Our works spray-paints sheet-steel wheelbarrow trays by hand, and we can't find enough painters for the booth.
We want a painting robot for our own line: a free-standing arm that carries the spray gun and repeats a job that a painter has shown it once.

1. Trays are 740 mm high, 480 mm wide and 120 mm deep. They hang from an overhead conveyor with their middle 1,200 mm above the floor. From one standing place the gun must cover the whole face from 200 to 300 mm away, within 15° of square.
2. Other goods hang up to 200 mm higher. One person must be able to reset the height by hand.
3. The gun must move at 0.8 m/s anywhere on the face.
4. Gun and hoses weigh up to 3 kg. The gun has a round body of 40 mm. It must turn through 150° sideways and 90° up and down.
5. The painter teaches by leading the gun itself. With a 1.5 kg tool this may take 40 N at most.
6. After a stop or a power failure the arm must stay where it is, and the paint must shut off.
7. Our control cabinet stands apart. It records and replays five position signals, has five outputs of 15 mA, and supplies 24 V. It connects through one 32-pole plug.
8. We have 380 V three-phase, enough to run 2.2 kW of motors, and cooling water, compressed air and paint.
9. Up to 400 mm above the floor it must fit in 750 x 500 mm. It may weigh 350 kg, which is what our truck carries. It can be bolted to the concrete.
10. Paint mist drifts round the arm. Protection is IP 20 at least, and switch contacts must be closed off from the mist.
11. We'll build six a year.

## Design

## What the tray asks of the arm

Five outputs allow five axes: swing, shoulder and elbow to place the wrist, then pitch and yaw to aim the gun.

I take an upper link of 1,015 mm and a forearm of 920 mm. The shoulder moves from 42° forward to 33° back. The elbow opens from 47° to 117° between the links.

The worst load is at full reach: upper link 42° forward, forearm 15° down. The wrist is then 1,015 sin 42° + 920 cos 15° = 1,570 mm from the shoulder. I estimate 10 kg for the upper link, 5 kg for the forearm and 3 kg for the wrist, and add the 3 kg tool. That makes about 175 N m at the shoulder.

## Choosing the muscle and the layout

| Question | Chosen | Rejected, and why |
|---|---|---|
| Drive | Oil at 7 MPa, cylinders on levers | Shop air at 0.6 MPa: the shoulder's 4.2 kN pull would need a bore of 96 mm instead of 32. Geared electric motors: 15 mA can steer a valve but not a motor, and a 100:1 gear multiplies the rotor's inertia by 10,000 for the painter's hand |
| Elbow cylinder | On the turntable, with a long push rod | On the upper link: more mass to lift and balance, and two more hoses across the shoulder |
| Wrist pitch | Slim cylinder above the forearm, on a lever | Rotary actuator at the wrist: each kilogram there costs 15 N m at the shoulder, and a lever's 110° covers the 90° asked |
| Balance | Tension springs | Weights: 152 N m with the light tool takes 52 kg at 300 mm, which could use up the mass limit |
| Pillar | Tube, 130 mm outside, 7 mm wall | Solid bar: 98 kg instead of 20 |

## Force at each axis

| Axis | Cylinder bore/rod, mm | Rated torque, least over the range |
|---|---|---|
| Swing | 25/16 | 165 N m |
| Shoulder | 32/16 | 345 N m |
| Elbow | 25/16 | 205 N m |
| Pitch | 20/14 | 27 N m |
| Yaw | 20/12, rack and pinion | 16 N m |

The shoulder figure is π/4 (32² − 16²) x 7 = 4.2 kN on a lever of at least 82 mm. It is twice the load. The elbow needs about 70 N m at full reach.

The two shoulder bearings are 6205. At the 8 MPa port reliefs the shoulder and elbow cylinders together put up to 6.4 + 3.9 = 10.3 kN on the pair, or 5.2 kN each. The swing's rated 243 N m over their 95 mm spacing adds 2.6 kN. Added directly, that just reaches their 7.8 kN static rating. A collision with the swing at its own relief, 471 N m, could bring 10.1 kN. The bearings must become 6305, rated 11.6 kN, in larger seats; the model doesn't have them yet.

Pitch runs at a reduced 2.8 MPa, and its port reliefs let the rod give way at about 500 N. This protects the wrist when the nozzle hits something.

## A slim link that must not twist away

The upper link is a 60 x 40 x 2.5 mm hollow section with its wide side across the arm. Sideways that gives 2.7 times the second moment of a 40 x 40 section (about 221,000 against 82,000 mm⁴). The forearm is a 40 x 3 mm tube, with a 25 mm brace 54 mm above it near the elbow.

## Led by hand, locked when let go

A bypass valve at each servo valve joins both sides of the cylinder while the painter holds the enabling button in the grip. Without springs, holding up the shoulder alone at full reach would take 152 / 1.57 = 97 N at the wrist. Two springs at the shoulder and two at the elbow carry most of this. Long eye bolts trim them for another tool, and a safety wire runs through each spring.

A lock valve under each servo valve shuts both cylinder ports when pressure is gone. A stop also releases the gun valve.

## Setting the height

The arm stands on a knee that slides 250 mm on the column. A crank, two mitre gears and a screw of 3 mm pitch move it. The pitch is shallow enough to hold by friction. A key stops the knee from turning, and two M12 screws clamp it. With 150 kg taken at 450 mm from the column, plus the arm's 175 N m, the column sees 0.84 kN m, or 11 MPa.

## Oil in the foot

The floor area leaves no room for a separate tank, so the hollow foot holds about 16 litres and the pump stands on top. The pump gives 15 L/min; at 7 MPa that is 1.75 kW. The motor's 2.2 kW suffices if the pump is at least 80% efficient, to be checked before ordering. If all the 1.75 kW became heat, the oil would warm by 4 °C a minute, so the return passes a 2.5 kW water cooler. A thermostat stops the pump at 65 °C.

## Making six a year

| Pieces | Material | Process and what it asks |
|---|---|---|
| Foot, column socket, knee, bed, table | Cast iron | Sand cast, then machined; drafted sides, bosses where screws need more depth |
| Elbow head | Aluminium A356 | Sand cast, bored |
| Upper link with hubs and brackets | Steel S355 | Sawn and cut, TIG welded |
| Forearm tubes | Aluminium 6061-T6 | Sawn, drilled; glued into sockets and cross-screwed |
| Wrist eye, yaw housing, gun holder, manifolds | Aluminium 6061-T6 | Milled from block |
| Cylinder tubes; caps; glands and pistons; rods | S355; 11SMnPb30; phosphor bronze; chromed C45 | Turned; tube bores then honed and chromed rods polished, since a rough surface wears the PTFE-faced seals; shared bores keep the variants few |
| Pivot shafts, pins, studs | 42CrMo4 | Turned |
| Hood and boxes | Steel DC01 | Laser cut and folded |

Motor, pump, valves, bearings, rod ends, O-rings, PTFE-faced seals, mitre gears, potentiometers and gun are bought.

## Hoses and leads

The servo valves stand on a post beside the shoulder, so the arm doesn't carry them. Hoses climb the upper link and follow the forearm in bows that allow for each joint's travel. Every live core to the arm's sensors and grip passes a barrier that limits it to 12 V and 31 mA.

## Assembly and service

Foot, power pack, column and knee go up first. The swing bearing is built in the bed on the bench, with its cylinder on the lever. Then come bed, table, cheeks, upper link, shoulder cylinder and forearm. The elbow cylinder is pinned in, the springs are hooked on, and the pitch cylinder and the wrist follow. The hood lifts off, its end door reaches filter and valves, and the swing potentiometer is changed through a 56 mm hole in the knee's floor.

## Check against the brief

1. **Tray cover:** met only for the tray's upright plane. With the knee 100 mm down and the wrist 950 mm out, the bottom edge needs about 38° of the shoulder's 42° and tips the gun about 4°. The lower panel, as modelled, slopes 23° (120 mm in 283), so there the gun is 27° off square, not 15°: missed. The pitch must turn further up or the shoulder sit lower; how far is to be worked out. So is whether the gun can get within 15° of square to the side panels, which slope 58° (120 mm in 75).
2. **Height:** met, 250 mm. With friction of 0.15 in guide and thread, 150 kg takes about 2.5 kN at the screw, or 30 N on the 200 mm crank.
3. **Speed:** met by calculation. At the bottom edge the shoulder's 60°/s gives 0.96 m/s. All five axes at full speed would need 21 L/min, more than the pump gives; the accumulator covers only short bursts.
4. **Tool:** met. 3 kg; holder bored 40.1 mm; yaw 180°, pitch 110°.
5. **Leading force:** not assured, to be tested. I estimate 27 N at the wrist without friction. All cylinders have low-friction PTFE-faced seals on piston and rod. Against plain O-rings, turning the pitch could take 5 to 10 N m on the single grip; 0.25 m below the pitch axis, that alone is 20 to 40 N. The elbow's O-rings, 1.2 times as long and on a lever 1.2 times as long, could add 8 to 16 N at the wrist. How much friction the PTFE leaves is to be measured, and it may let the locked arm creep more. Above 40 N in all, springs or seals must change before release.
6. **Holding and paint shut-off:** provided for; leakage past the PTFE-faced seals and at the lock, bypass and port relief valves is to be tested.
7. **Cabinet:** met; five potentiometers, five servo valves of 15 mA, about 23 cores on one 32-pole socket.
8. **Supplies:** met, given that pump efficiency; one motor of 2.2 kW.
9. **Floor and mass:** 656 x 416 mm, met. Four M16 screws bolt the foot down. Mass is estimated at 260 to 300 kg of the 350, to be weighed.
10. **Protection:** IP 20 is missed: the open 36 mm gauge hole in the hood's door lets a 12.5 mm ball in. It needs a window, which isn't in the model yet. The three boxes with contacts are welded and gasketed; grip buttons and thermostat are sealed. Nothing is certified for an explosive atmosphere, so use with solvent paint is missed. It needs its own assessment first, which sets the zones in the booth. Before any is sprayed, every electrical part in the booth, at the fence too, must be of a type certified for its zone, which will cost more. Plain switches and potentiometers need no certificate on a certified intrinsically safe circuit. The certified parts have to be chosen once the zones are known. The model below doesn't have them, and until they are fitted no solvent paint may be sprayed.
11. **Volume:** met; no piece needs a production die.

Weak spots, not all of them settled:
- The slim arm will sway sideways at an estimated 5 to 6 Hz, so swing reversals are ramped: the instructions have the painter lead each one over at least 0.4 s, which is two sways, and the cabinet replays it so. That also spares the weld at the link's root.
- The elbow opens less as the shoulder leans back, and folds less when it leans fully forward.
- A hard collision can overload the shoulder bearings until the larger ones are in. It could also crush someone, and keeping people out of the arm's reach is missed. That takes a fence with a sealed gate switch that stops the replay; the button that starts it must move outside, next to a second stop button. Three things have to be worked out: the fence's line in the booth, a guard where the trays pass through, since a gap for a tray also lets a person in, and the circuit of switch and buttons. The model has none of this, and the robot isn't released without it.
- One elbow spring passes the terminal box by only about 5 mm when swing and shoulder both stand at their stops. Sway could use that up, so the box must move further away before release.

design.py (build123d, millimetres) builds the pieces and their assembly, and ends with product, the parts list, where each made piece names the folder of its shop programs. Its other words: bodies: what moves as one, the first standing still; joins: how the copies of a body hold; joints: a tree, each at 0 in the pose drawn; stops: copies that meet at the end of a range; loops: pins that close a linkage; couples: gears, screws, belts and cables; springs: their two ends; cables: drawn only; order: each copy with the way it comes from, and how far; show: about six seconds of the product at work; stands: false if it is held, hung or bolted down; mounted: what a wall, door or bench holds; yearly: how many are made in a year; spec: the ratings, loads, sizes and flows of such a product; drives: what moves each axis; tools: tool points with their payload; tolerances: datums, sizes and fits that matter, by piece. Part 1 of 5:

FILE: design.py
"""The controller stands in a cabinet of its own and is left out; the leads end at the base's connectors."""
import math
from dataclasses import dataclass

from build123d import *


X, Y, Z = Vector(1, 0, 0), Vector(0, 1, 0), Vector(0, 0, 1)
UPRIGHT = (Align.CENTER, Align.CENTER, Align.MIN)

# ---------------------------------------------------------------- standards
PITCH = {3: 0.5, 4: 0.7, 5: 0.8, 6: 1, 8: 1.25, 10: 1.5, 12: 1.75}  # ISO metric coarse
CLEAR = {3: 3.4, 4: 4.5, 5: 5.5, 6: 6.6, 8: 9, 10: 11, 12: 13.5}
CAP_HEAD = {3: (5.5, 2.5), 4: (7, 3), 5: (8.5, 4), 6: (10, 5), 8: (13, 6), 10: (16, 8), 12: (18, 10)}  # ISO 4762: head, key
THIN_NUT = {8: (13, 4), 10: (16, 5), 12: (18, 6), 16: (24, 8), 20: (30, 10)}  # ISO 4035: across flats, height
FULL_NUT = {5: (8, 4.7), 8: (13, 6.8), 10: (16, 8.4)}  # ISO 4032
WASHER = {8: (8.4, 16, 1.6), 10: (10.5, 20, 2), 12: (13, 24, 2.5), 20: (21, 37, 3)}  # ISO 7089: bore, outside, thickness
EYE_BOLT, EYE_R, EYE_WIRE = (10, 160), 11, 8  # forged, with an eye of round section
E_CLIP = {10: (8, 16, 1), 12: (9, 18.5, 1.1)}  # DIN 6799, by pin: groove, outside, thickness
G18, G14 = (9.73, 0.907), (13.16, 1.337)  # ISO 228 G1/8 and G1/4: diameter, pitch
M8F, M16F, M20F, BUTTON_THREAD = (8, 1), (16, 1.5), (20, 1.5), (12, 0.75)
UNION_FLATS, UNION_HEX, UNION_STOP, UNION_NOSE, UNION_NUT, ELBOW_LEGS = 19, 6, 10, 17, (8, 23), (7, 25)  # ISO 8434-1, size 10 L: from the port's face
FERRULE = 22
PLUG_HEAD, PLUG_SEAT = (19, 5), 20  # ISO 1179-2 G1/4, with a soft seal under the head; its spot face
BANJO_MOUTH = (24, 0, 8)
LEAD_IN, RUN_FIT, PRESS_FIT, BUSH_FIT, DRIVE_FIT = 0.5, 0.04, 0.03, 0.06, 0.08
CROSS_PIN = (4, 28)  # ISO 2338
CORD, SEAL_GROOVE, SLIDING_SEAL = 2, 2.2, 2.45  # static O-rings; width and depth of the groove for a sliding seal, a PTFE ring on an O-ring
WIPER = (22, 4)  # ISO 6195 type B: outside, width
SHEET, BEND_R, PILOT_35 = 1.5, 1.5, 2.7
DRAFT = 1.2

# ---------------------------------------------------------------- foot and power pack
FOOT_X, FOOT_L, FOOT_W, FOOT_H, FOOT_R = -171, 636, 400, 125, 50
DECK, FOOT_WALL = 14, 8
TANK_L, TANK_W, TANK_RIM = 476, 356, 18  # the hollow foot is the oil tank
REBATE, GASKET, SUMP = 12, 1.5, 3
BAFFLE_X, BAFFLE_Y, BAFFLE_H = -331, (-110, 172), 88  # returned oil goes round it to the pump
SUMP_L, SUMP_W = TANK_L + 28, TANK_W + 28
SUMP_SCREWS = [(x, s * (TANK_W / 2 + 7)) for x in range(-225, 226, 90) for s in (-1, 1)] + [(s * (TANK_L / 2 + 7), y) for y in (-110, 0, 110) for s in (-1, 1)]
ANCHORS = [(FOOT_X + x, y) for x in (-280, 280) for y in (-160, 160)]  # for countersunk M16 screws in floor anchors
HOOD_X, HOOD_L, HOOD_W, HOOD_H = -333, 274, 372, 230
HOOD_POSTS = [(-391, -160), (-215, 160)]
KEY_HOLE = 16  # plugged holes in the hood let a key reach the two anchors under it
POWER_SOCKET, HOOD_EARTH, FOOT_EARTH = (-256, 305), (-222, 305), (-243, 166)  # x, z on the back of the hood; x, y on the deck
DOOR, DOOR_LAP = (312, 206), 16  # service door in the hood's end
DOOR_SCREWS = [(u * (DOOR[0] - DOOR_LAP) / 2, v * (DOOR[1] - DOOR_LAP) / 2) for u in (-1, 1) for v in (-1, 1)]
VENT_W, VENT_STEP, VENTS = 8, 14, 10
FAN, FAN_BORE, FAN_AT, FAN_LEAD, FAN_MAT = (120, 25), 114, 62, (-22, 66), (116, 10)  # on the door
FAN_SCREWS = [(u * 52.5, v * 52.5) for u in (-1, 1) for v in (-1, 1)]
MOTOR_X, MOTOR_H, MOTOR_D, MOTOR_Y = -295, 90, 172, (-164, 110)  # frame 90, close-coupled to the pump, with 20 mm free behind its fan
MOTOR_STUDS, MOTOR_FOOT = [(MOTOR_X + x, y) for x in (-70, 70) for y in (-81, 44)], 12  # feet after IEC 60072: A 140, B 125
MOTOR_GLAND, MOTOR_EARTH, INLET_SHELL = (0, -82, 196), (48, 8, 190), 56  # on the motor's terminal box; behind the inlet
PUMP_L, PUMP_W, PUMP_SCREW, PUMP_SINK = 70, 76, 28, 10
SUCTION, SUCTION_HOLE = (MOTOR_X, MOTOR_Y[1] + PUMP_L / 2), 25
COOLER, COOLER_D, COOLER_H, WATER_PORTS = (-367, 148), 58, 130, (35, 105)
COOLER_PORTS = (18, -18)  # along y: from the manifold, and from the servo valves
PIPE_D, PIPE_WALL, PIPE_R, PIPE_TOP = 10, 1, 30, 335  # steel pipes under the hood
THERMOSTAT, THERMOSTAT_H = (-226, 132), 50
DRAIN_Z, DRAIN_SEAT = 22, 2
FILLER = (-160, 145)
PACK_X, PACK_Y, PACK_W, PACK_H = -430, (-140, 100), 60, 64  # pump manifold
PACK_STATIONS = {"relief": (5, -120), "unloader": (5, -84), "accumulator": (0, -28), "filter": (0, 36), "gauge": (0, 85)}
PACK_SCREWS = [(-23, -84), (-23, 55)]
PACK_GALLERIES = [(0, 17), (19, 46.5)]  # x, z: pressure, return
CAVITY_SEAL, CAVITY_THREAD, CAVITY, NOSE_BORE, NOSE_DEPTH = (21.8, 2.4), 14.5, 20.5, 15, 30.5  # two-way cartridge cavity ISO 7789 size 20
GALLERY, GALLERY_D, FILTER_H, GAUGE_H = 11, 11.5, 110, 52
HOOD_HOLES = [(PACK_X, PACK_STATIONS["filter"][1]), (COOLER[0], COOLER[1] + COOLER_PORTS[1])]

# ---------------------------------------------------------------- column, knee and height setting
COLUMN_D, COLUMN_WALL, TABLE_Z = 130, 7, 1070
COLUMN_BORE, COLUMN_FIT = COLUMN_D - 2 * COLUMN_WALL, 0.09  # turned from a larger tube, and ground to H7/f7
SOCKET_D, SOCKET_H, SOCKET_FLANGE, SOCKET_RIM = 164, 185, 280, 32
SOCKET_SCREWS = [(110 * math.cos(math.radians(a)), 110 * math.sin(math.radians(a))) for a in (22.5, 112.5, 202.5, 292.5)]
CLAMP_R, CLAMP_W, SLIT, SLIT_R, SLIT_AT = 93, 30, 3, 62.5, 124
SOCKET_CLAMP_Z = SOCKET_H - 22
KNEE_TOP, KNEE_BOTTOM, KNEE_FLANGE, KNEE_WALL = 895, 650, 13, 8
KNEE_NOSE, KNEE_NOSE_Z, KNEE_ROOT_Z, KNEE_W, KNEE_NOSE_W = -572, 838, 690, 168, 144
SLEEVE_LAND = 80
KNEE_DRAINS = [(-490, -20), (-160, -20)]
GEAR_PLUG = (-146, -KNEE_W / 2, 834)  # the mitre gears are greased through it
POT_HATCH = 56  # the swing potentiometer is set and changed through this hole in the knee's floor
KNEE_CLAMP_R, KNEE_CLAMP_Z, KNEE_SLIT, KNEE_SLIT_Z = 100, (670, 708), 8, 790  # clamp behind the column
SKIRT_L, SKIRT_W, SKIRT_WALL = 330, 316, 7
TABLE_SCREWS = [(x * (SKIRT_L / 2 - 12), y * (SKIRT_W / 2 - 12)) for x in (-1, 1) for y in (-1, 1)]
TABLE_X, TABLE_L, TABLE_W, TABLE_EDGE, TABLE_DECK = -25, 420, 380, 30, 8
LIFT_RANGE = (-100, 150)
KEY_Z, KEY_D, KEY_L = 825, 8.6, 25
LIFT_X, LIFT_Y, LIFT_THREAD, LIFT_JOURNAL = -110, 40, (24, 3), 15  # screw beside the column
LIFT_BOTTOM, THRUST_Z, LIFT_BOSS_Z, NUT_Z, NUT_L = 285, 746, 816.5, 480, 40
THRUST = (15, 28, 9)  # bearing 51102
STAND_D, STAND_SPIGOT, STAND_BORE, NUT_D = 40, 34, 27, 32
CRANK_Z, CRANK_X, CRANK_R, CRANK_HANDLE, CRANK_D, CRANK_BEND, CRANK_ANGLE = 860, -612, 200, 125, 14, 28, 45
HUB_D, HUB_L, CRANK_SOCKET, GEAR_BORE = 32, 50, 6, 12
BUSH_D, BUSH_L, BUSH_FLANGE, BUSH_PLAY = 20, 18, 3, 0.1  # pressing in closes the bore by half of this play
MITRE_M, MITRE_TEETH, MITRE_BACK, MITRE_FRONT, MITRE_HUB, MITRE_PIN = 2.5, 20, 40, 18, 30, 35
HANGER_X = LIFT_X - MITRE_BACK - BUSH_FLANGE
HANGER_SCREWS = (96, 120)
BED_Z, BED_H, BED_X, BED_L, BED_W, BED_DECK = 945, 35, -407.5, 385, 260, 10
BED_LEGS = [(-240, -52), (-240, 72), (-552, -20), (-552, 48)]
GUN_VALVE = (-560, -94)
GUN_VALVE_SIZE = (56, 44, 68)

# ---------------------------------------------------------------- swing
SWING_X, SWING_POSE, SWING_LEVER, SWING_ANCHOR = -450, 30, 120, (56, -100)
HOUSING_Z = (940, BED_Z + BED_H, 996, 1046)  # bottom, bed, top of flange, top
HOUSING_SPIGOT, HOUSING_FLANGE, HOUSING_D, HOUSING_PCD = 100, 190, 134, 162
NIPPLE = (0, -HOUSING_D / 2, 1005)  # it opens between the two bearings
TAPER, CONE_W = (40, 80, 19.75), 18  # bearing 30208
TAPER_SEAT = TAPER[1] - PRESS_FIT  # N6
TAPER_Z, LIP_SEAL_Z, LIP_SEAL_D, LIP_SEAL_W = (952, 1012), (941, 1035), 50, 10
LEVER_Z, LEVER_T, LEVER_SQUARE, LEVER_W = 897, 16, 27, 56
LEVER_PINCH, LEVER_SLIT, LEVER_PILOT = 27, 2, 5
SWING_END, DISC_Z, HEAD_D, HEAD_TOP = 882, (1050, 1068), 120, 1105
BRIDGE_Z, BRIDGE_T, BRIDGE_WEB, BRIDGE_SCREWS = 871, 3, 52, [(-12, 72), (12, 72)]
POT_SHAFT, POT_FLAT, POT_REACH, POT_EARS = 6, 4.6, 8, 17  # a D shaft, and how far it enters the potentiometer

# ---------------------------------------------------------------- arm
SHOULDER_Z, UPPER_L, LEAN, FORE_L, SLOPE = 1150, 1015, 12, 920, 45
CHEEK_IN, CHEEK_T = 36, 22
CHEEK_SCREWS, CHEEK_DOWELS, CHEEK_ROW = (-32, 32), (-12, 12), -64
RAM_PIN, BASE_BUSH = (110, -10), 20
SPRING_STUD, SPRING_BAR, SPRING_Y, BAR_D, BAR_SEAT = (24, 115), 840, 98, 20, 6  # shoulder springs
SPRING_PIN, BRACKET_Z, BRACKET_T, BRACKET_EYE = (92, 25), 310, 6, (38, 59)  # elbow springs; they pass the terminal box when swing and shoulder are both at their stops
ROLLER_D, ROLLER_L, HOOK_AT, HOOK_D, HOOK_W = 21, 20, 13.8, 16, 7  # a bronze roller carries each hook that turns
SHOULDER_TRIM, ELBOW_TRIM = 44, 45  # from bar and bracket to the eyes, as set for a tool of 1.5 kg
UPPER_D, UPPER_W, UPPER_WALL, UPPER_R = 40, 60, 2.5, 5  # hollow section EN 10219; its width across the arm takes the swing's torque
LOWER_HUB, UPPER_HUB, UPPER_HORN = 52, 32, 98  # the tube runs on into the elbow head, as its stop
TUBE_PLUG_T, TUBE_PLUG_IN, TUBE_PLUG_GAP = 4, 1, 0.2  # it stands proud of the tube's end, for a round corner weld as thick as the wall
CLEVIS, CLEVIS_W, CLEVIS_H = (-45, 560), 34, 36
HEAD_IN, HEAD_OUT, HEAD_BOSS, HEAD_PAD = 36, 41, 54, 45
TAIL, PITCH_ANCHOR, TAIL_SLEEVE, ANCHOR_SLEEVE, SLEEVE_FLANGE = 140, (40, 125), 18, 16, 3
ELBOW_RANGE, HEAD_UNDER = (-10, 60), -27
BUFFER, BUFFER_AT, HORN_BUFFER_AT, SEAT_T, SEAT_H = (50, 40, 10), -100, 76, 4, 62  # under the head's nose, and behind it
HEAD_FRONT, HEAD_BLOCK, SOCKET_DEPTH = -130, -64, 56
NOSE_HALF, NOSE_FLARE = 29, (-86, -78)  # the head widens from its nose to its cheeks
FORE_D, FORE_WALL, BRACE_D, BRACE_WALL, BRACE_Z, SLIP = 40, 3, 25, 2, 54, 0.1
FORE_BOLTS, BRACE_BOLT, YOKE_X, YOKE_T, YOKE_W = (-116, -90), -103, -322, 36, 55
WRIST_W, WRIST_EYE, WRIST_SOCKET, WRIST_BOLTS = 48, 55, (38, 92), (54, 78)
PITCH_PIN, WRIST_LEVER_Y, WRIST_LEVER_T = (-20, 114), -28, 10
YAW_AT, YAW_Z, YAW_FRONT, YAW_BACK = (-15, -63), (-68, -23), -51, 78
YAW_SCREWS, YAW_SCREW_Z, YAW_DOWEL_Z, YAW_DOWEL = (-22, 22), -39, -57, (6, 20)
RACK_M, PINION_TEETH, PINION_W, RACK_D, RACK_FLAT, RACK_ENDS, RACK_GAPS, BACKLASH = 1.25, 18, 16, 16, 6, (-28, 44), 13, 0.1
PINION_R = RACK_M * PINION_TEETH / 2
RACK_Y, RACK_Z, YAW_BEARING_Z = -(PINION_R + RACK_FLAT - RACK_M), -45, (-64, -34)
GUN_Z, GUN_D, NOZZLE, HOLDER_T, HOLDER_Z, SPINDLE_END, SPINDLE_PIN_Z = -128, 40, -290, 36, (-178, -70), -96, -84
GRIP_L, GRIP_D, GRIP_KNOB = 144, 32, 46
GRIP_BORE, GRIP_ROOF, GRIP_SEAT, BUTTON_D, BUTTON_DEPTH = 20, 6, 13, 18, 18
GRIP_BUTTONS = [(-X, -36), (-Y, -17)]  # the trigger under the forefinger, the enabling button under the thumb
GRIP_SPIGOT = (16, 20)
BUNDLE_D = 38
UPPER_BUNDLE, UPPER_STRAPS = (-32, -48), (400, 780)
FORE_BUNDLE, FORE_STRAPS = (-38, -14), (-250, -730)

# ---------------------------------------------------------------- valve post and boxes
POST_X, POST_Y, POST_W, POST_H = -195, -155, 50, 270
STATIONS, PORT_ROW = [34 + 42 * k for k in range(5)], 10
PORT_STEP, PORT_D, VALVE_SCREWS = 6.1, 3.8, [(x, z) for x in (-11.9, 11.9) for z in (-13.1, 13.1)]  # servo valve face, ISO 10372 size 01
POST_GALLERY_Y, POST_PORT_Y, POST_SCREWS, POST_PLUG_Z = 5, -13, (-14, 14), POST_H - PLUG_HEAD[1] - 0.5
SANDWICH, SERVO_BASE, SERVO_CAP = 20, 14, 22
STACKS = [SANDWICH * n for n in (3, 3, 3, 4, 3)]  # under each servo valve: port reliefs, bypass valve, lock valve, and for the pitch a reducing valve
PORT_EXTENSIONS = (35, 85)  # they bring the hoses' hexagons out under the table, one below the other
BUTTON_BOX, BUTTON_BOX_AT, BUTTONS, BUTTON_BOX_SCREWS = (76, 168, 62), (-152, 1254), (-54, -18, 18, 54), (-40, 40)
TERMINAL_BOX, TERMINAL_BOX_AT = (124, 84, 76), (-158, -180)  # the elbow cylinder passes it when swing and shoulder are both at their ends
VALVE_LEADS_X, LEAD_HOLE_Z = -118, 41
TRUNK_AT, TRUNK_DROP, TRUNK_HOLE = (-146, -164), (-118, -128), 26
JUNCTION_BOX, JUNCTION_AT, JUNCTION_SCREWS, JUNCTION_HOLE = (90, 100, 50), (96, -111), (-28, 28), 25
LID_SKIRT, LID_SCREW, LID_GASKET, GASKET_SET = 18, 10, 8, 0.3
BOARD, BOARD_HOLES, STANDOFF_H = (116, 76, 1.6), [(x, y) for x in (-51, 51) for y in (-31, 31)], 12  # face up on the box's floor
BOARD_WAY, BOARD_WAY_D = (TRUNK_AT[0] - TERMINAL_BOX_AT[0], TRUNK_AT[1] - TERMINAL_BOX_AT[1]), 24  # the trunk and the buttons' leads come up through the board
VALVE_PLUGS, ARM_PLUGS = [(x, 33 - 7.5 * k) for k in range(5) for x in (31, 41)], [(-49.5, -21 + 8 * k) for k in range(6)]
BUTTON_PLUGS, TRUNK_PLUG, GUN_PLUG, PLUG_H = [(-2 + 10.5 * k, -4) for k in range(4)], (20, -31), (52, 20), 7

# ---------------------------------------------------------------- the work
TRAY_AT, TRAY_TURN, TRAY_SIZE, TRAY_RIDGE, TRAY_Z = (-1777, -577), 15, (480, 740, 120), (280, -50), 1170
RAIL_Z, TRACK_Z, RAIL_OUT, HOOKS, TRAY_EYES, TRAY_EYE = 2200, 2340, 55, (-300, 300), (-140, 140), TRAY_SIZE[1] / 2 - 13


@dataclass(frozen=True)
class Pivot:
    """A shaft in two sealed ball bearings, with a head at the potentiometer's end and a nut at the other."""
    number: int
    d: float
    outside: float
    width: float
    ring: float
    nut: int
    pitch: float
    face: float  # from the middle to the face that carries the cap
    grip: float  # from head to nut
    flats: float  # of the head
    set_screw: tuple  # it keys the shaft to its link: thread, length
    set_at: float  # from the head

    @property
    def seat(self):
        return self.width + CAP_SPIGOT

    @property
    def cap_screws(self):
        s = (self.outside + 12) / 2 * math.sqrt(0.5)
        return [(a * s, b * s) for a in (-1, 1) for b in (-1, 1)]


CAP_SPIGOT, CAP_FLANGE, SHAFT_HEAD, SET_SEAT = 3, 9, 5, 1
SHOULDER = Pivot(6205, 25, 52, 15, 33.6, 20, 1.5, CHEEK_IN + CHEEK_T, 2 * (CHEEK_IN + CHEEK_T - CAP_SPIGOT), 27, (8, 12), CHEEK_IN + CHEEK_T - CAP_SPIGOT)
ELBOW = Pivot(6004, 20, 42, 12, 27, 16, 1.5, HEAD_BOSS, 2 * (HEAD_BOSS - CAP_SPIGOT), 22, (8, 12), HEAD_BOSS - CAP_SPIGOT)
WRIST_GRIP = WRIST_W / 2 - CAP_SPIGOT - WRIST_LEVER_Y + WRIST_LEVER_T
WRIST = Pivot(6001, 12, 28, 8, 17.1, 10, 1, WRIST_W / 2, WRIST_GRIP, 14, (5, 10), WRIST_GRIP - WRIST_LEVER_T / 2)
POT_FACE = CAP_SPIGOT + CAP_FLANGE  # from under a shaft's head
HUB_GAP, SHIM = 2, 0.5  # shims are picked to leave the bearings without end load
ELBOW_SEAT, YAW_SEAT = ELBOW.outside - 0.02, WRIST.outside - 0.02  # N6
WRIST_LIP = 2
WRIST_APART = WRIST_W - WRIST_LIP - WRIST.width - WRIST.seat  # between the pitch bearings


@dataclass(frozen=True)
class Bore:
    """One size of cylinder; rod ends are ISO 12240-4, series K."""
    bore: float
    tube: float
    end: float
    rod: float
    nose: float
    pin: int
    pitch: float
    eye: float
    eye_d: float
    eye_w: float
    stub: float
    piston: tuple  # its thread
    flats: float  # of cap and gland


M12F = (12, 1.25)
B32, B25 = Bore(32, 40, 42, 16, 28, *M12F, 50, 32, 16, 16, M12F, 36), Bore(25, 33, 38, 16, 27, *M12F, 50, 32, 16, 16, M12F, 32)
B20, YAW_BORE = Bore(20, 28, 32, 14, 26, 10, 1.5, 43, 28, 14, 15, (8, 1.25), 27), Bore(20, 28, 32, 12, 20, 8, 1.25, 36, 24, 12, 12, (8, 1.25), 27)
CAP_L, SPIGOT, PISTON_L, GLAND_L, NOSE_L, PORT_AT, NUT_GAP = 18, 20, 16, 26, 12, 9, 4
ROD_FIT = 0.07  # a rod is ground this far under size; hard chrome, with only the threads masked, brings it to f7 in the gland's H7
SEAL_LAND, TUBE_THREAD, TUBE_PITCH, TUBE_CONE = 4, 12.5, 1, 20
MOUTH, BARREL_THREAD, STATIC_GROOVE, STATIC_SEAL = 4.7, 3, 1.5, 1.7  # the first three are diameters over the bore
END_FLATS, ROD_FLATS, FLATS = 10, 8, {14: 12, 16: 13, 20: 17, 25: 22, 26: 22}  # for spanners: two lengths, and the width on each diameter
TAIL_ROD, TAIL_D, PUSH_ROD, PUSH_D, TAIL_LINK = 293, 20, 424, 25, 120  # the struts buckle at over twice their cylinders' push
STUD_COLLAR, BOLT_HEAD = 26, 7
SHOULDER_SPRING, ELBOW_SPRING = (42, 6.5), (30, 4.2)  # outside, wire; the hooks work at under half the wire's strength


def on(frame, at, along=Z, x=None):
    """The place at a point of a frame, with its z along a direction."""
    return frame * Plane(at, x_dir=x, z_dir=along).location


def point(frame, x=0, y=0, z=0):
    return (frame * Pos(x, y, z)).position


def way(frame, direction):
    return point(frame, *direction) - frame.position


FLOOR = Location()
SWING = Pos(SWING_X, 0, 0)
TURNTABLE = SWING * Rot(0, 0, SWING_POSE)
CHEEKS = TURNTABLE * Pos(0, 0, SHOULDER_Z)
UPPER = CHEEKS * Rot(0, -LEAN, 0)
FORE = UPPER * Pos(0, 0, UPPER_L) * Rot(0, LEAN - SLOPE, 0)
FORE_END = FORE * Pos(-FORE_L, 0, 0)
HAND = FORE_END * Rot(0, SLOPE, 0)
YAW = HAND * Pos(*YAW_AT, 0)
ACROSS = way(TURNTABLE, Y)
POST = Pos(POST_X, POST_Y, TABLE_Z)
PACK = Pos(PACK_X, 0, FOOT_H)
PUMP = Pos(MOTOR_X, MOTOR_Y[1], FOOT_H + MOTOR_H)
PUMP_OUTLET, COOLER_INLETS = PUMP * Pos(0, PUMP_L / 2, PUMP_W / 2), [Pos(COOLER[0], COOLER[1] + y, FOOT_H + COOLER_H) for y in COOLER_PORTS]
PACK_PORTS = [on(PACK, (x, y, z), out, Z) for (x, z), y, out in zip(PACK_GALLERIES, PACK_Y, (-Y, Y))]
ELBOW_NOSE = on(FLOOR, (ELBOW_LEGS[0], 0, ELBOW_LEGS[1]), X, Y)  # where a straight fitting would stand to end as an elbow fitting does
PIPE_ENDS = [(point(port, z=UNION_STOP), point(elbow * ELBOW_NOSE, z=UNION_STOP)) for port, elbow in zip((PUMP_OUTLET, COOLER_INLETS[0]), PACK_PORTS)]
BUTTON_FRAME = on(FLOOR, (POST_X + POST_W / 2, *BUTTON_BOX_AT), X, Y)
TERMINAL_FRAME = Pos(*TERMINAL_BOX_AT, TABLE_Z + POST_H)
JUNCTION_FRAME = on(FLOOR, (*JUNCTION_AT, KNEE_TOP - KNEE_FLANGE - JUNCTION_BOX[1] / 2), -Y, X)
BOARD_FRAME = TERMINAL_FRAME * Pos(0, 0, STANDOFF_H)
CRANK = on(FLOOR, (CRANK_X, LIFT_Y, CRANK_Z), X, Y) * Rot(0, 0, -90 - CRANK_ANGLE)
WORK = on(Pos(*TRAY_AT, 0) * Rot(0, 0, TRAY_TURN), (0, 0, 0), X, Y)


@dataclass(frozen=True)
class Ram:
    """A cylinder between two points. lead: from the base to the cap; reach: from the rod's shoulder to the tip."""
    name: str
    size: Bore
    copy: int
    stroke: float
    rod: float
    base: Vector
    tip: Vector
    pin: Vector
    lead: float
    reach: float

    @property
    def axis(self):
        return (self.tip - self.base).normalized()

    @property
    def tube(self):
        return 2 * SPIGOT + PISTON_L + self.stroke

    @property
    def out(self):
        """How far the piston stands from the cap."""
        return (self.tip - self.base).length - self.lead - self.reach - self.rod - PISTON_L - SPIGOT - CAP_L

    @property
    def travel(self):
        return round(-self.out, 1), round(self.stroke - self.out, 1)

    def at(self, z, turned=False):
        """A place on the axis, z from the back of the cap; the ports point along its x."""
        ports = self.pin.cross(self.axis) if self.name == "Swing" else -self.pin
        return on(FLOOR, self.base + self.axis * (self.lead + z), -self.axis if turned else self.axis, ports)

    @property
    def gland(self):
        return CAP_L + self.tube

    @property
    def piston(self):
        return CAP_L + SPIGOT + self.out

    @property
    def shoulder(self):
        return self.piston + PISTON_L + self.rod

    def port(self, k):
        return on(self.at(self.gland + PORT_AT if k else CAP_L - PORT_AT), (self.size.end / 2 - 1.5, 0, 0), X, self.hose_way(k))

    def hose_way(self, k):
        return {"Swing": (Z, Z), "Pitch": (-Y, -Y), "Yaw": (Y, Y), "Elbow": (Y, -Z)}.get(self.name, (Z, -Z))[k]


def locked(size):
    return NUT_GAP + THIN_NUT[size.pin][1]


def eye_reach(size):
    """From a rod end's pin to the shoulder behind its lock nut."""
    return size.eye + locked(size)


def spring_length(size, pin, eye):
    """Between the crowns of the hooks. One lies in a roller's groove, the other in the bolt's eye."""
    return round((eye - pin).length + (HOOK_D + EYE_WIRE) / 2 + size[1], 1)


LEVER_GRIP = B25.eye_w + WASHER[12][2]
LEVER_SHANK, SWING_PIN_Z = LEVER_GRIP + LEVER_PILOT - 0.5, LEVER_Z + LEVER_T + LEVER_GRIP - B25.eye_w / 2
SWING_RAM = Ram("Swing", B25, 1, 176, 244, Vector(*SWING_ANCHOR, SWING_PIN_Z), Vector(SWING_X, -SWING_LEVER, SWING_PIN_Z), Z, eye_reach(B25), eye_reach(B25))
SHOULDER_RAM = Ram("Shoulder", B32, 1, 140, 319, point(CHEEKS, -RAM_PIN[0], 0, RAM_PIN[1]), point(UPPER, CLEVIS[0], 0, CLEVIS[1]), ACROSS, eye_reach(B32), eye_reach(B32))
ELBOW_RAM = Ram("Elbow", B25, 2, 195, 263, point(CHEEKS, RAM_PIN[0], 0, RAM_PIN[1]), point(FORE, TAIL), ACROSS, eye_reach(B25), eye_reach(B25) + PUSH_ROD + TAIL_LINK)
PITCH_RAM = Ram("Pitch", B20, 1, 195, 413, point(FORE, PITCH_ANCHOR[0], 0, PITCH_ANCHOR[1]), point(HAND, PITCH_PIN[0], 0, PITCH_PIN[1]), ACROSS, eye_reach(B20) + TAIL_ROD, eye_reach(B20))
YAW_STROKE = 36
YAW_RAM = Ram("Yaw", YAW_BORE, 2, YAW_STROKE, 98, point(YAW, YAW_BACK + GLAND_L + 2 * SPIGOT + PISTON_L + YAW_STROKE + CAP_L, RACK_Y, RACK_Z), point(YAW, 0, RACK_Y, RACK_Z), ACROSS, 0, RACK_ENDS[1])
RAMS = [SWING_RAM, SHOULDER_RAM, ELBOW_RAM, PITCH_RAM, YAW_RAM]
PUSH_ROD_Z = ELBOW_RAM.shoulder + locked(B25)
KNEE_STUD_L, WRIST_STUD_L = KNEE_FLANGE + THIN_NUT[12][1] + 1, WRIST_LEVER_T + THIN_NUT[12][1] + 1
KNEE_COLLAR, WRIST_COLLAR = SWING_PIN_Z - B25.eye_w / 2 - KNEE_TOP, -WRIST_LEVER_Y - B20.eye_w / 2
HEAD_GRIP = HEAD_PAD + 0.1 + SLEEVE_FLANGE  # from the middle of the elbow head to the end of a sleeve
SPRING_COLLAR, SPRING_PIN_GRIP = SPRING_Y - HOOK_AT - SHOULDER.face, BRACKET_EYE[1] - HOOK_AT + ROLLER_L

# Each spring runs from a pin on one link to an eye bolt on the upper link. The elbow's pin nears dead centre as the forearm hangs down.
# An eye bolt runs out far enough to hook its spring on by hand, and trims the balance for the tool.
SHOULDER_EYES = [on(UPPER, (0, s * SPRING_Y, SPRING_BAR - SHOULDER_TRIM), Z, X) for s in (-1, 1)]
ELBOW_EYES = [on(UPPER, (BRACKET_EYE[0], s * BRACKET_EYE[1], BRACKET_Z + ELBOW_TRIM), -Z, X) for s in (-1, 1)]
SHOULDER_HOOKS = [(point(CHEEKS, SPRING_STUD[0], s * SPRING_Y, SPRING_STUD[1]), place.position) for s, place in zip((-1, 1), SHOULDER_EYES)]
ELBOW_HOOKS = [(point(FORE, SPRING_PIN[0], s * BRACKET_EYE[1], SPRING_PIN[1]), place.position) for s, place in zip((-1, 1), ELBOW_EYES)]
SHOULDER_SPRING_L, ELBOW_SPRING_L = (spring_length(size, *hooks[0]) for hooks, size in ((SHOULDER_HOOKS, SHOULDER_SPRING), (ELBOW_HOOKS, ELBOW_SPRING)))


# ================================================================ features
def hole(places, into, d, depth, lead=0.0, mode=Mode.SUBTRACT):
    """Flat-bottomed holes from points of a face; lead chamfers their mouths."""
    with Locations(*[Plane(p, z_dir=into) for p in places]):
        Cylinder(d / 2, depth, align=UPRIGHT, mode=mode)
        if lead:
            Cone(d / 2 + lead, d / 2, lead, align=UPRIGHT, mode=mode)


def boss(places, along, d, height, draft=0.0):
    with Locations(*[Plane(p, z_dir=along) for p in places]):
        if draft:
            Cone(d / 2, d / 2 - height * math.tan(math.radians(draft)), height, align=UPRIGHT)
        else:
            Cylinder(d / 2, height, align=UPRIGHT)


def tap_drill(d, pitch):
    return round(d - pitch, 1)


def tapped(places, into, thread, depth, blind=True):
    """Tapped holes; a blind one is drilled two pitches deeper."""
    d, pitch = thread if isinstance(thread, tuple) else (thread, PITCH[thread])
    hole(places, into, d, depth)
    if blind:
        hole(places, into, tap_drill(d, pitch), depth + 2 * pitch)


def counterbored(places, into, screw, depth, sink):
    hole(places, into, CLEAR[screw], depth)
    hole(places, into, CAP_HEAD[screw][0] + (2 if screw > 6 else 1), sink)


def block(x, y, z, mode=Mode.ADD):
    """A box between two values of each coordinate."""
    with Locations((min(x), min(y), min(z))):
        Box(abs(x[1] - x[0]), abs(y[1] - y[0]), abs(z[1] - z[0]), align=Align.MIN, mode=mode)


def outline(plane, corners):
    """A sketch through corners (u, v) or (u, v, radius)."""
    with BuildSketch(plane) as sketch:
        turn = sum(a[0] * b[1] - a[1] * b[0] for a, b in zip(corners, [*corners[1:], corners[0]]))
        Polygon(*[c[:2] for c in (corners if turn > 0 else corners[::-1])], align=None)
        for u, v, radius in (c for c in corners if len(c) == 3 and c[2]):
            fillet(sketch.vertices().sort_by_distance((u, v, 0))[0], radius)
    return sketch.sketch


def rounded(plane, centre, size, r):
    u, v, a, b = *centre, size[0] / 2, size[1] / 2
    return outline(plane, [(u - a, v - b, r), (u + a, v - b, r), (u + a, v + b, r), (u - a, v + b, r)])


def belt(plane, *circles):
    """A sketch round circles (u, v, radius), which follow one another anticlockwise."""
    normals = [math.atan2(v1 - v0, u1 - u0) - math.acos((r0 - r1) / math.hypot(u1 - u0, v1 - v0)) for (u0, v0, r0), (u1, v1, r1) in zip(circles, circles[1:] + circles[:1])]
    arcs = [[(u + r * math.cos(a), v + r * math.sin(a)) for a in (start, start + (end - start) % math.tau / 2, end)] for (u, v, r), start, end in zip(circles, normals[-1:] + normals, normals)]
    with BuildSketch(plane) as sketch:
        with BuildLine():
            for arc, following in zip(arcs, arcs[1:] + arcs[:1]):
                ThreePointArc(*arc)
                Line(arc[2], following[0])
        make_face()
    return sketch.sketch


def level(z):
    return Plane.XY.offset(z)


def side_view(y):
    """u along x, v along z; it extrudes toward -y."""
    return Plane.XZ.offset(-y)


def end_view(x):
    """u along y, v along z; it extrudes toward +x."""
    return Plane.YZ.offset(x)


def half_section(start, outside, inside=(), edge=LEAD_IN):
    """The half section of a turned piece. outside, inside: steps (diameter, z at which it ends) from start; 0 is solid.
    Shoulders and the mouths of bores are chamfered by edge; grooves stay sharp."""
    def run(steps, sign):
        points, z = [], start
        for k, (d, end) in enumerate(steps):
            for at, other, toward in ((z, k - 1, 1), (end, k + 1, -1)):
                last = not 0 <= other < len(steps)
                beyond = other - toward
                groove = not last and 0 <= beyond < len(steps) and steps[beyond][0] > steps[other][0]
                drop = 1e3 if last else d - steps[other][0]
                broken = edge and d and (last or sign > 0 and drop > 4 * edge and not groove)
                pair = [(d / 2 - sign * edge, at), (d / 2, at + toward * edge)][::toward] if broken else [(d / 2, at)]
                points += pair
            z = end
        return points

    return outline(Plane.XZ, run(outside, 1) + run(inside or [(0, outside[-1][1])], -1)[::-1])


def relief(d, pitch):
    """The diameter of a thread's relief groove."""
    return round(d - 1.5 * pitch, 1)


def hexagon(z, flats, height, mode=Mode.ADD):
    extrude(outline(level(z), [(flats / math.sqrt(3) * math.cos(k * math.pi / 3), flats / math.sqrt(3) * math.sin(k * math.pi / 3)) for k in range(6)]), height, mode=mode)


def flats_on(z, across, count=2, turn=0):
    """Mills flats on a round between two heights; the first faces +x."""
    with Locations((0, 0, z[0])):
        with PolarLocations(across, count, turn):
            Box(across, 2 * across, z[1] - z[0], align=UPRIGHT, mode=Mode.SUBTRACT)


def pot_flat(end, inward):
    """The flat of the D shaft that turns a potentiometer. It faces +x."""
    block((POT_FLAT - POT_SHAFT / 2, POT_SHAFT), (-POT_SHAFT, POT_SHAFT), (end, end + inward * (POT_REACH + 2)), Mode.SUBTRACT)


def pin_hole(z, along):
    """Reamed across the z axis, for a cross pin."""
    hole([Vector(0, 0, z) - along * 30], along, CROSS_PIN[0], 60)


def flange(at, outward, up, length, height, t=SHEET, r=BEND_R):
    """A bend and its leg. at: the middle of the flat's edge, on the face away from the leg; height: outside."""
    plane = Plane(at, x_dir=outward, z_dir=Vector(outward).cross(Vector(up)))
    s = math.sqrt(0.5)
    with BuildSketch(plane) as section:
        with BuildLine():
            ThreePointArc((0, 0), ((r + t) * s, (r + t) * (1 - s)), (r + t, r + t))
            Polyline((r + t, r + t), (r + t, height), (r, height), (r, r + t))
            ThreePointArc((r, r + t), (r * s, r + t - r * s), (0, t))
            Line((0, t), (0, 0))
        make_face()
    extrude(section.sketch, length / 2, both=True)


def pan(w, h, depth):
    """A folded pan, open toward +z."""
    a, b = w / 2 - SHEET - BEND_R, h / 2 - SHEET - BEND_R
    block((-a, a), (-b, b), (0, SHEET))
    for s in (-1, 1):
        flange((s * a, 0, 0), X * s, Z, 2 * b, depth)
        flange((0, s * b, 0), Y * s, Z, 2 * a, depth)


def lid_screws(size, off):
    return [((s * (size[0] / 2 + off), 0, size[2] - LID_SCREW), X * s) for s in (-1, 1)]


def box_body(size):
    """The walls meet edge to edge and are welded at the corners; their rim presses into the lid's gasket."""
    a, b, z = size[0] / 2 - SHEET, size[1] / 2 - SHEET, (SHEET + BEND_R, size[2] - GASKET + GASKET_SET)
    pan(size[0], size[1], z[1])
    for s in (-1, 1):
        block((s * a, s * (a + SHEET)), (0.1 - b, b - 0.1), z)
        block((0.1 - a, a - 0.1), (s * b, s * (b + SHEET)), z)
    for at, out in lid_screws(size, 0):
        hole([at], -out, PILOT_35, SHEET)


def lid_gasket(size):
    with BuildPart() as gasket:
        extrude(rounded(level(0), (0, 0), size[:2], 0), GASKET)
        extrude(rounded(level(0), (0, 0), [side - 2 * LID_GASKET for side in size[:2]], 3), GASKET, mode=Mode.SUBTRACT)
    return gasket.part


def box_lid(size):
    a = size[0] / 2 - BEND_R
    block((-a, a), (-size[1] / 2, size[1] / 2), (size[2], size[2] + SHEET))
    for at, out in lid_screws(size, SHEET):
        flange((out.X * a, 0, size[2] + SHEET), out, -Z, size[1], LID_SKIRT)
        hole([at], -out, 4, SHEET)


def bearing_seat(pivot, y, d, depth):
    """A seat from the face at y, with the tapped holes for its cap."""
    into = Y * -math.copysign(1, y)
    hole([(0, y, 0)], into, d, depth, LEAD_IN)
    hole([(0, -y, 0)], -into, pivot.outside - 5, 2 * abs(y))
    tapped([(x, y, z) for x, z in pivot.cap_screws], into, 4, 8)


# ================================================================ foot and power pack
def foot_outside():
    with BuildPart() as foot:
        extrude(rounded(level(0), (FOOT_X, 0), (FOOT_L, FOOT_W), FOOT_R), FOOT_H, taper=DRAFT)
        fillet(foot.faces().sort_by(Axis.Z)[-1].edges(), 4)
    return foot.part


def foot_hollow():
    """The tank between two cross walls, and an open bay at each end."""
    with BuildPart() as hollow:
        extrude(rounded(level(0), (FOOT_X, 0), (TANK_L, TANK_W), 20), FOOT_H - DECK, taper=DRAFT)
        for s in (-1, 1):
            near, far, half = FOOT_X + s * (TANK_L / 2 + TANK_RIM), FOOT_X + s * (FOOT_L / 2 - FOOT_WALL), FOOT_W / 2 - FOOT_WALL
            extrude(outline(level(0), [(near, -half, 10), (far, -half, 39), (far, half, 39), (near, half, 10)]), FOOT_H - DECK, taper=DRAFT)
        fillet([e for f in hollow.faces().group_by(Axis.Z)[-1] for e in f.edges()], 5)
    return hollow.part


def make_foot():
    with BuildPart() as foot:
        add(foot_outside())
        add(foot_hollow(), mode=Mode.SUBTRACT)
        extrude(rounded(level(0), (FOOT_X, 0), (SUMP_L + 1, SUMP_W + 1), 12), REBATE, mode=Mode.SUBTRACT)
        tapped([(FOOT_X + x, y, REBATE) for x, y in SUMP_SCREWS], Z, 6, 13)
        top = lambda places: [(x, y, FOOT_H) for x, y in places]
        hole(top(ANCHORS), -Z, 18, DECK, 9)
        tapped(top(SOCKET_SCREWS), -Z, 12, DECK, blind=False)
        tapped(top(HOOD_POSTS + MOTOR_STUDS), -Z, 8, DECK, blind=False)
        tapped(top([FOOT_EARTH]), -Z, 5, DECK, blind=False)
        tapped(top((PACK_X + x, y) for x, y in PACK_SCREWS), -Z, 6, DECK, blind=False)
        hole(top([SUCTION]), -Z, SUCTION_HOLE, DECK)
        tapped([(FOOT_X, FOOT_W / 2, DRAIN_Z)], -Y, G14, (FOOT_W - TANK_W) / 2 + 2, blind=False)
        hole([(FOOT_X, FOOT_W / 2, DRAIN_Z)], -Y, PLUG_SEAT, DRAIN_SEAT)
        tapped(top([COOLER]), -Z, G14, DECK, blind=False)
        tapped(top([FILLER, THERMOSTAT]), -Z, M20F, DECK, blind=False)
    return foot.part


def make_sump_plate():
    with BuildPart() as plate:
        extrude(rounded(level(0), (0, 0), (SUMP_L, SUMP_W), 12), SUMP)
        hole([(x, y, 0) for x, y in SUMP_SCREWS], Z, CLEAR[6], SUMP)
    return plate.part


def make_tank_baffle():
    with BuildPart() as baffle:
        extrude(outline(level(0), [(BAFFLE_Y[0], 0), (BAFFLE_Y[1], 0), (BAFFLE_Y[1], BAFFLE_H, 8), (BAFFLE_Y[0], BAFFLE_H, 8)]), SUMP)
    return baffle.part


def make_sump_gasket():
    with BuildPart() as gasket:
        extrude(rounded(level(0), (0, 0), (SUMP_L, SUMP_W), 12), GASKET)
        extrude(rounded(level(0), (0, 0), (TANK_L, TANK_W), 20), GASKET, mode=Mode.SUBTRACT)
        hole([(x, y, 0) for x, y in SUMP_SCREWS], Z, CLEAR[6], GASKET)
    return gasket.part


def make_pump_hood():
    """Folded upside down: its top is z = 0, and its y is the product's -y."""
    with BuildPart() as hood:
        pan(HOOD_L, HOOD_W, HOOD_H)
        hole([(x - HOOD_X, -y, 0) for x, y in HOOD_POSTS], Z, CLEAR[6], SHEET)
        hole([(x - HOOD_X, -y, 0) for x, y in HOOD_HOLES], Z, 30, SHEET)
        hole([(x - HOOD_X, -y, 0) for x, y in ANCHORS[:2]], Z, KEY_HOLE, SHEET)
        for (x, z), d in ((POWER_SOCKET, 20.5), (HOOD_EARTH, CLEAR[5])):
            hole([(x - HOOD_X, -HOOD_W / 2, FOOT_H + HOOD_H - z)], Y, d, SHEET)
        rear, water = side_view(SHEET - HOOD_W / 2), COOLER[0] - HOOD_X
        for depth in (80 + VENT_STEP * k for k in range(VENTS)):  # the fan's air comes in at the door and leaves here
            extrude(belt(rear, (0, depth, VENT_W / 2), (115, depth, VENT_W / 2)), SHEET, mode=Mode.SUBTRACT)
        extrude(belt(rear, (water, HOOD_H - WATER_PORTS[1], 8), (water, HOOD_H + 8, 8)), SHEET, mode=Mode.SUBTRACT)  # the hood lifts off over the water ports
        extrude(rounded(end_view(-HOOD_L / 2), (0, HOOD_H / 2), [side - 2 * DOOR_LAP for side in DOOR], 8), SHEET, mode=Mode.SUBTRACT)
        hole([(-HOOD_L / 2, u, HOOD_H / 2 + v) for u, v in DOOR_SCREWS], X, PILOT_35, SHEET)
    return hood.part


def make_hood_door():
    """Behind it lie relief valve, unloading valve, accumulator and filter; the gauge is read through it."""
    with BuildPart() as door:
        extrude(rounded(level(0), (0, 0), DOOR, 6), SHEET)
        hole([(u, v, 0) for u, v in DOOR_SCREWS], Z, 4, SHEET)
        hole([(-PACK_STATIONS["gauge"][1], PACK_H + GAUGE_H - HOOD_H / 2, 0)], Z, 36, SHEET)
        hole([(FAN_AT, 0, 0)], Z, FAN_BORE, SHEET)
        hole([(FAN_AT + u, v, 0) for u, v in FAN_SCREWS], Z, 4, SHEET)
        hole([(*FAN_LEAD, 0)], Z, 16, SHEET)
    return door.part


def make_hood_post():
    top = HOOD_H - SHEET
    with BuildPart() as post:
        revolve(half_section(-12, [(8, -2.5), (relief(8, 1.25), 0), (12, top)]), Axis.Z)
        tapped([(0, 0, top)], -Z, 6, 14)
    return post.part


def make_pump_manifold():
    """Every station opens into the pressure gallery. The nose of a valve shuts its bore; the room round the nose opens into the return gallery."""
    stations = [(x, y, PACK_H) for x, y in PACK_STATIONS.values()]
    with BuildPart() as manifold:
        block((-PACK_W / 2, PACK_W / 2), PACK_Y, (0, PACK_H))
        hole([(x, PACK_Y[0], z) for x, z in PACK_GALLERIES], Y, GALLERY_D, PACK_Y[1] - PACK_Y[0])
        for y, into in zip(PACK_Y, (Y, -Y)):
            tapped([(x, y, z) for x, z in PACK_GALLERIES], into, G14, 12)
        tapped(stations, -Z, M20F, CAVITY_THREAD)
        hole(stations, -Z, 8, PACK_H - PACK_GALLERIES[0][1])
        hole(stations[:2], -Z, tap_drill(*M20F), CAVITY)
        hole(stations[:2], -Z, *CAVITY_SEAL, LEAD_IN)  # the O-ring's seat is straight, with a lead-in
        hole([(x, y, z - CAVITY) for x, y, z in stations[:2]], -Z, NOSE_BORE, NOSE_DEPTH - CAVITY, 1)
        counterbored([(x, y, PACK_H) for x, y in PACK_SCREWS], -Z, 6, PACK_H, PACK_H - 40)
    return manifold.part


def pipe_sizes(ends):
    """A pipe rises from one fitting and comes down on the other: its two legs, the span, and the radius of its bends. Over a short span they are one."""
    span = math.hypot(ends[1].X - ends[0].X, ends[1].Y - ends[0].Y)
    return PIPE_TOP - ends[0].Z, PIPE_TOP - ends[1].Z, span, PIPE_R if span > 3 * PIPE_R else span / 2


def pipe(ends):
    first, second, span, r = pipe_sizes(ends)
    with BuildPart() as part:
        with BuildLine(Plane.XZ) as path:
            if r == PIPE_R:
                FilletPolyline((0, 0), (0, first), (span, first), (span, first - second), radius=r)
            else:
                Line((0, 0), (0, first - r))
                ThreePointArc((0, first - r), (r, first), (span, first - r))
                Line((span, first - r), (span, first - second))
        with BuildSketch() as section:
            Circle(PIPE_D / 2)
            Circle(PIPE_D / 2 - PIPE_WALL, mode=Mode.SUBTRACT)
        sweep(section.sketch, path=path.line)
    return part.part


def make_pressure_pipe():
    return pipe(PIPE_ENDS[0])


def make_return_pipe():
    return pipe(PIPE_ENDS[1])


# ================================================================ column, knee and height setting
def socket_body():
    with BuildPart() as socket:
        r, rim = SOCKET_D / 2, SOCKET_FLANGE / 2
        revolve(outline(Plane.XZ, [(0, 0), (rim, 0), (rim, SOCKET_RIM, 5), (r, SOCKET_RIM + 12, 10), (r, SOCKET_H), (0, SOCKET_H)]), Axis.Z)
        for s in (-1, 1):
            extrude(belt(side_view(0), (CLAMP_R - 24, SOCKET_CLAMP_Z, 18), (CLAMP_R, SOCKET_CLAMP_Z, 18)), s * CLAMP_W, taper=2)
    return socket.part

def make_column_socket():
    with BuildPart() as socket:
        add(socket_body())
        hole([(0, 0, SOCKET_H)], -Z, COLUMN_D, SOCKET_H, 1)
        top = [(x, y, SOCKET_RIM + 24) for x, y in SOCKET_SCREWS]
        hole(top, -Z, CLEAR[12], SOCKET_RIM + 24)
        hole(top, -Z, 24, 22)
        hole([(LIFT_X, LIFT_Y, SOCKET_RIM + 24)], -Z, STAND_D + 2, 24)
        hole([(LIFT_X, LIFT_Y, SOCKET_RIM)], -Z, STAND_SPIGOT, SOCKET_RIM, LEAD_IN)
        counterbored([(CLAMP_R, -CLAMP_W - 6, SOCKET_CLAMP_Z)], Y, 12, CLAMP_W + 6, 10)
        tapped([(CLAMP_R, 0, SOCKET_CLAMP_Z)], Y, 12, CLAMP_W + 6, blind=False)
        extrude(belt(side_view(0), (SLIT_AT, SOCKET_H - 40, SLIT_R), (SLIT_AT, SOCKET_H + 40, SLIT_R)), SLIT / 2, both=True, mode=Mode.SUBTRACT)  # as the slitting saw leaves it
    return socket.part


COLUMN_L, COLUMN_CAP = TABLE_Z - FOOT_H - 6, 6


def make_column():
    with BuildPart() as column:
        revolve(half_section(0, [(COLUMN_D - COLUMN_FIT, COLUMN_L)], [(COLUMN_BORE, COLUMN_L)], edge=0), Axis.Z)
        low, high = (KEY_Z - FOOT_H + end for end in LIFT_RANGE)  # the keyway's ends are the stops
        extrude(belt(end_view(COLUMN_D / 2 - 5), (0, low, KEY_D / 2), (0, high, KEY_D / 2)), 6, mode=Mode.SUBTRACT)
    return column.part


def make_column_cap():
    with BuildPart() as cap:
        revolve(half_section(-10, [(COLUMN_BORE - 0.4, 0), (COLUMN_D - 1, COLUMN_CAP)], edge=1), Axis.Z)
        hole([(0, 0, -10)], Z, 4, 10 + COLUMN_CAP)
    return cap.part


def knee_floor(x):
    """The height of the knee's underside."""
    return KNEE_ROOT_Z + (KNEE_NOSE_Z - KNEE_ROOT_Z) * x / KNEE_NOSE


def knee_plan(z, inset, nose):
    w, n = KNEE_W / 2 - inset, KNEE_NOSE_W / 2 - inset
    return outline(level(z), [(0, -w), (0, w), (-260, w), (nose, n, 14), (nose, -n, 14), (-260, -w)])


def under_knee(lift):
    return outline(side_view(200), [(60, knee_floor(60) + lift), (-620, knee_floor(-620) + lift), (-620, 600), (60, 600)])


def knee_outside():
    height = KNEE_TOP - KNEE_BOTTOM
    with BuildPart() as knee:
        extrude(knee_plan(KNEE_TOP, 0, KNEE_NOSE), -height, taper=DRAFT)
        extrude(under_knee(0), 400, mode=Mode.SUBTRACT)
        fillet([e for e in knee.faces().sort_by(Axis.Z)[0:9].filter_by(lambda f: f.normal_at().Z < -0.9)[0].edges() if e.center().X < -1], 8)
        boss([(0, 0, KNEE_TOP)], -Z, KNEE_W + 4, height, DRAFT)
        extrude(rounded(level(KNEE_TOP), (0, KNEE_CLAMP_R - 10), (2 * CLAMP_W + 4, 62), 6), -height, taper=1)
        extrude(rounded(level(KNEE_TOP), (0, 0), (SKIRT_L, SKIRT_W), 12), -KNEE_FLANGE, taper=2)
        under = min(knee.faces().filter_by(Plane.XY), key=lambda face: abs(face.center().Z - KNEE_TOP + KNEE_FLANGE))
        fillet([e for e in under.edges() if abs(e.center().Y) < KNEE_CLAMP_R + 30 and abs(e.center().X) < SKIRT_L / 2 - 5], 3)
    return knee.part


def knee_hollow(top=KNEE_TOP):
    """The room inside the knee's arm, with the bosses for the lift screw and the bed left standing."""
    with BuildPart() as hollow:
        extrude(knee_plan(top, KNEE_WALL + 3, KNEE_NOSE + 36), KNEE_BOTTOM - top)
        extrude(under_knee(KNEE_WALL), 400, mode=Mode.SUBTRACT)
        block((-76, 1), (-100, 100), (KNEE_BOTTOM, top), Mode.SUBTRACT)
        hole([(0, 0, KNEE_BOTTOM)], Z, KNEE_W, top - KNEE_BOTTOM)
        extrude(outline(level(KNEE_BOTTOM), [(LIFT_X - 22, LIFT_Y - 22, 21), (-60, LIFT_Y - 22), (-60, 90), (LIFT_X - 22, 90)]), LIFT_BOSS_Z + 3 - KNEE_BOTTOM, mode=Mode.SUBTRACT)
        for x, y in BED_LEGS[:2]:
            extrude(belt(level(KNEE_BOTTOM), (x, y, 12), (x, math.copysign(100, y), 12)), top - KNEE_BOTTOM, mode=Mode.SUBTRACT)
    return hollow.part


def knee_slit():
    with BuildPart() as gap:
        extrude(outline(end_view(0), [(50, KNEE_BOTTOM), (KNEE_CLAMP_R + 24, KNEE_BOTTOM), (KNEE_CLAMP_R + 24, KNEE_SLIT_Z), (50, KNEE_SLIT_Z)]), KNEE_SLIT / 2, both=True)
    return gap.part


def make_knee():
    lift = lambda z: [(LIFT_X, LIFT_Y, z)]
    top = lambda places: [(x, y, KNEE_TOP) for x, y in places]
    with BuildPart() as knee:
        add(knee_outside())
        add(knee_hollow(), mode=Mode.SUBTRACT)
        hole([(0, 0, KNEE_TOP)], -Z, COLUMN_D, KNEE_TOP - KNEE_BOTTOM, 1)
        hole([(0, 0, KNEE_BOTTOM + SLEEVE_LAND)], Z, COLUMN_D + 6, KNEE_TOP - KNEE_BOTTOM - 2 * SLEEVE_LAND)
        hole(lift(LIFT_BOSS_Z + 4), -Z, 30, 4)
        hole(lift(LIFT_BOSS_Z), -Z, BUSH_D, LIFT_BOSS_Z - THRUST_Z, LEAD_IN)
        hole(lift(KNEE_BOTTOM), Z, THRUST[1] + 0.5, THRUST_Z + THRUST[2] - KNEE_BOTTOM)
        block((KNEE_NOSE - 1, KNEE_NOSE + 2), (-KNEE_W, KNEE_W), (KNEE_BOTTOM, KNEE_TOP), Mode.SUBTRACT)
        hole([(KNEE_NOSE + 2, LIFT_Y, CRANK_Z)], X, BUSH_D, 40, LEAD_IN)
        tapped(top(BED_LEGS), -Z, 8, 15)
        tapped(top([SWING_ANCHOR]), -Z, 12, KNEE_FLANGE, blind=False)
        tapped(top((HANGER_X - BUSH_L / 2 + 6, y) for y in HANGER_SCREWS), -Z, 6, KNEE_FLANGE, blind=False)
        hole(top(TABLE_SCREWS), -Z, CLEAR[8], KNEE_FLANGE)
        hole(top(KNEE_DRAINS), -Z, 9, KNEE_TOP - KNEE_BOTTOM)
        hole(top([(SWING_X, 0)]), -Z, POT_HATCH, KNEE_TOP - KNEE_BOTTOM)
        jx, jy = JUNCTION_AT[0], JUNCTION_AT[1] - JUNCTION_BOX[2] / 2
        hole(top([(jx, jy)]), -Z, JUNCTION_HOLE, KNEE_FLANGE)
        hole(top((jx + x, jy) for x in JUNCTION_SCREWS), -Z, 4, KNEE_FLANGE)
        tapped([(KNEE_W / 2 + 2, 0, KEY_Z)], -X, 12, 24, blind=False)
        tapped([GEAR_PLUG], Y, G14, 2 * KNEE_WALL, blind=False)
        add(knee_slit(), mode=Mode.SUBTRACT)
        seat, near = CLAMP_W - 4, KNEE_CLAMP_R - 18
        extrude(outline(level(KNEE_BOTTOM), [(seat, near, 8.5), (seat + 20, near), (seat + 20, near + 50), (seat, near + 50)]), KNEE_CLAMP_Z[1] + 12 - KNEE_BOTTOM, mode=Mode.SUBTRACT)
        hole([(0, KNEE_CLAMP_R, z) for z in KNEE_CLAMP_Z], X, CLEAR[12], CLAMP_W)
        tapped([(0, KNEE_CLAMP_R, z) for z in KNEE_CLAMP_Z], -X, 12, CLAMP_W + 4, blind=False)
    return knee.part


STAND_L = NUT_Z - 5 - FOOT_H - SOCKET_RIM


def make_nut_stand():
    with BuildPart() as stand:
        revolve(half_section(-28, [(STAND_SPIGOT - RUN_FIT, 0), (STAND_D, STAND_L)], [(STAND_BORE, STAND_L - NUT_L + 4), (NUT_D, STAND_L)]), Axis.Z)
    return stand.part


def make_lift_nut():
    with BuildPart() as nut:
        revolve(half_section(-NUT_L, [(NUT_D + DRIVE_FIT, -5), (STAND_D, 0)], [(LIFT_THREAD[0], 0)]), Axis.Z)
    return nut.part


LIFT_TOP, LIFT_THREAD_L = CRANK_Z - MITRE_FRONT - LIFT_BOTTOM, 330


def make_lift_screw():
    d, pitch = LIFT_THREAD
    gear = CRANK_Z - MITRE_BACK - LIFT_BOTTOM
    with BuildPart() as screw:
        revolve(half_section(0, [(d, LIFT_THREAD_L), (relief(d, pitch), LIFT_THREAD_L + 6), (d, THRUST_Z - LIFT_BOTTOM), (LIFT_JOURNAL - BUSH_PLAY, gear), (GEAR_BORE - RUN_FIT, LIFT_TOP)]), Axis.Z)
        pin_hole(CRANK_Z - MITRE_PIN - LIFT_BOTTOM, X)
    return screw.part


def make_bush():
    with BuildPart() as bush:
        revolve(half_section(-BUSH_L, [(BUSH_D + BUSH_FIT, 0), (26, BUSH_FLANGE)], [(LIFT_JOURNAL, BUSH_FLANGE)]), Axis.Z)
    return bush.part


def make_shaft_hanger():
    """Carries the inner end of the crank shaft. Its origin lies on that shaft, at the gear's side."""
    top, wall = KNEE_TOP - CRANK_Z, KNEE_W / 2 - KNEE_WALL - 3 - LIFT_Y
    with BuildPart() as hanger:
        far = HANGER_SCREWS[1] - LIFT_Y + 10
        extrude(outline(end_view(-BUSH_L), [(-16, -16, 15), (wall - 9, -16, 15), (wall - 9, top, 5.5), (far, top), (far, top + 14, 3), (-16, top + 14, 14)]), BUSH_L + 3)
        hole([(3, 0, 0)], -X, 28, 3)
        hole([(0, 0, 0)], -X, BUSH_D, BUSH_L, LEAD_IN)
        hole([(6 - BUSH_L / 2, y - LIFT_Y, top + 14) for y in HANGER_SCREWS], -Z, CLEAR[6], 14)
    return hanger.part


HUB_BACK = KNEE_NOSE + 2 - BUSH_FLANGE - 0.3 - CRANK_X
CRANK_SHAFT = (HUB_BACK - HUB_L, LIFT_X - MITRE_FRONT - CRANK_X)


def make_crank_shaft():
    start, end = CRANK_SHAFT
    with BuildPart() as shaft:
        revolve(half_section(start, [(LIFT_JOURNAL - BUSH_PLAY, end - MITRE_BACK + MITRE_FRONT), (GEAR_BORE - RUN_FIT, end)]), Axis.Z)
        for z in (0, LIFT_X - MITRE_PIN - CRANK_X):
            pin_hole(z, Y)
    return shaft.part
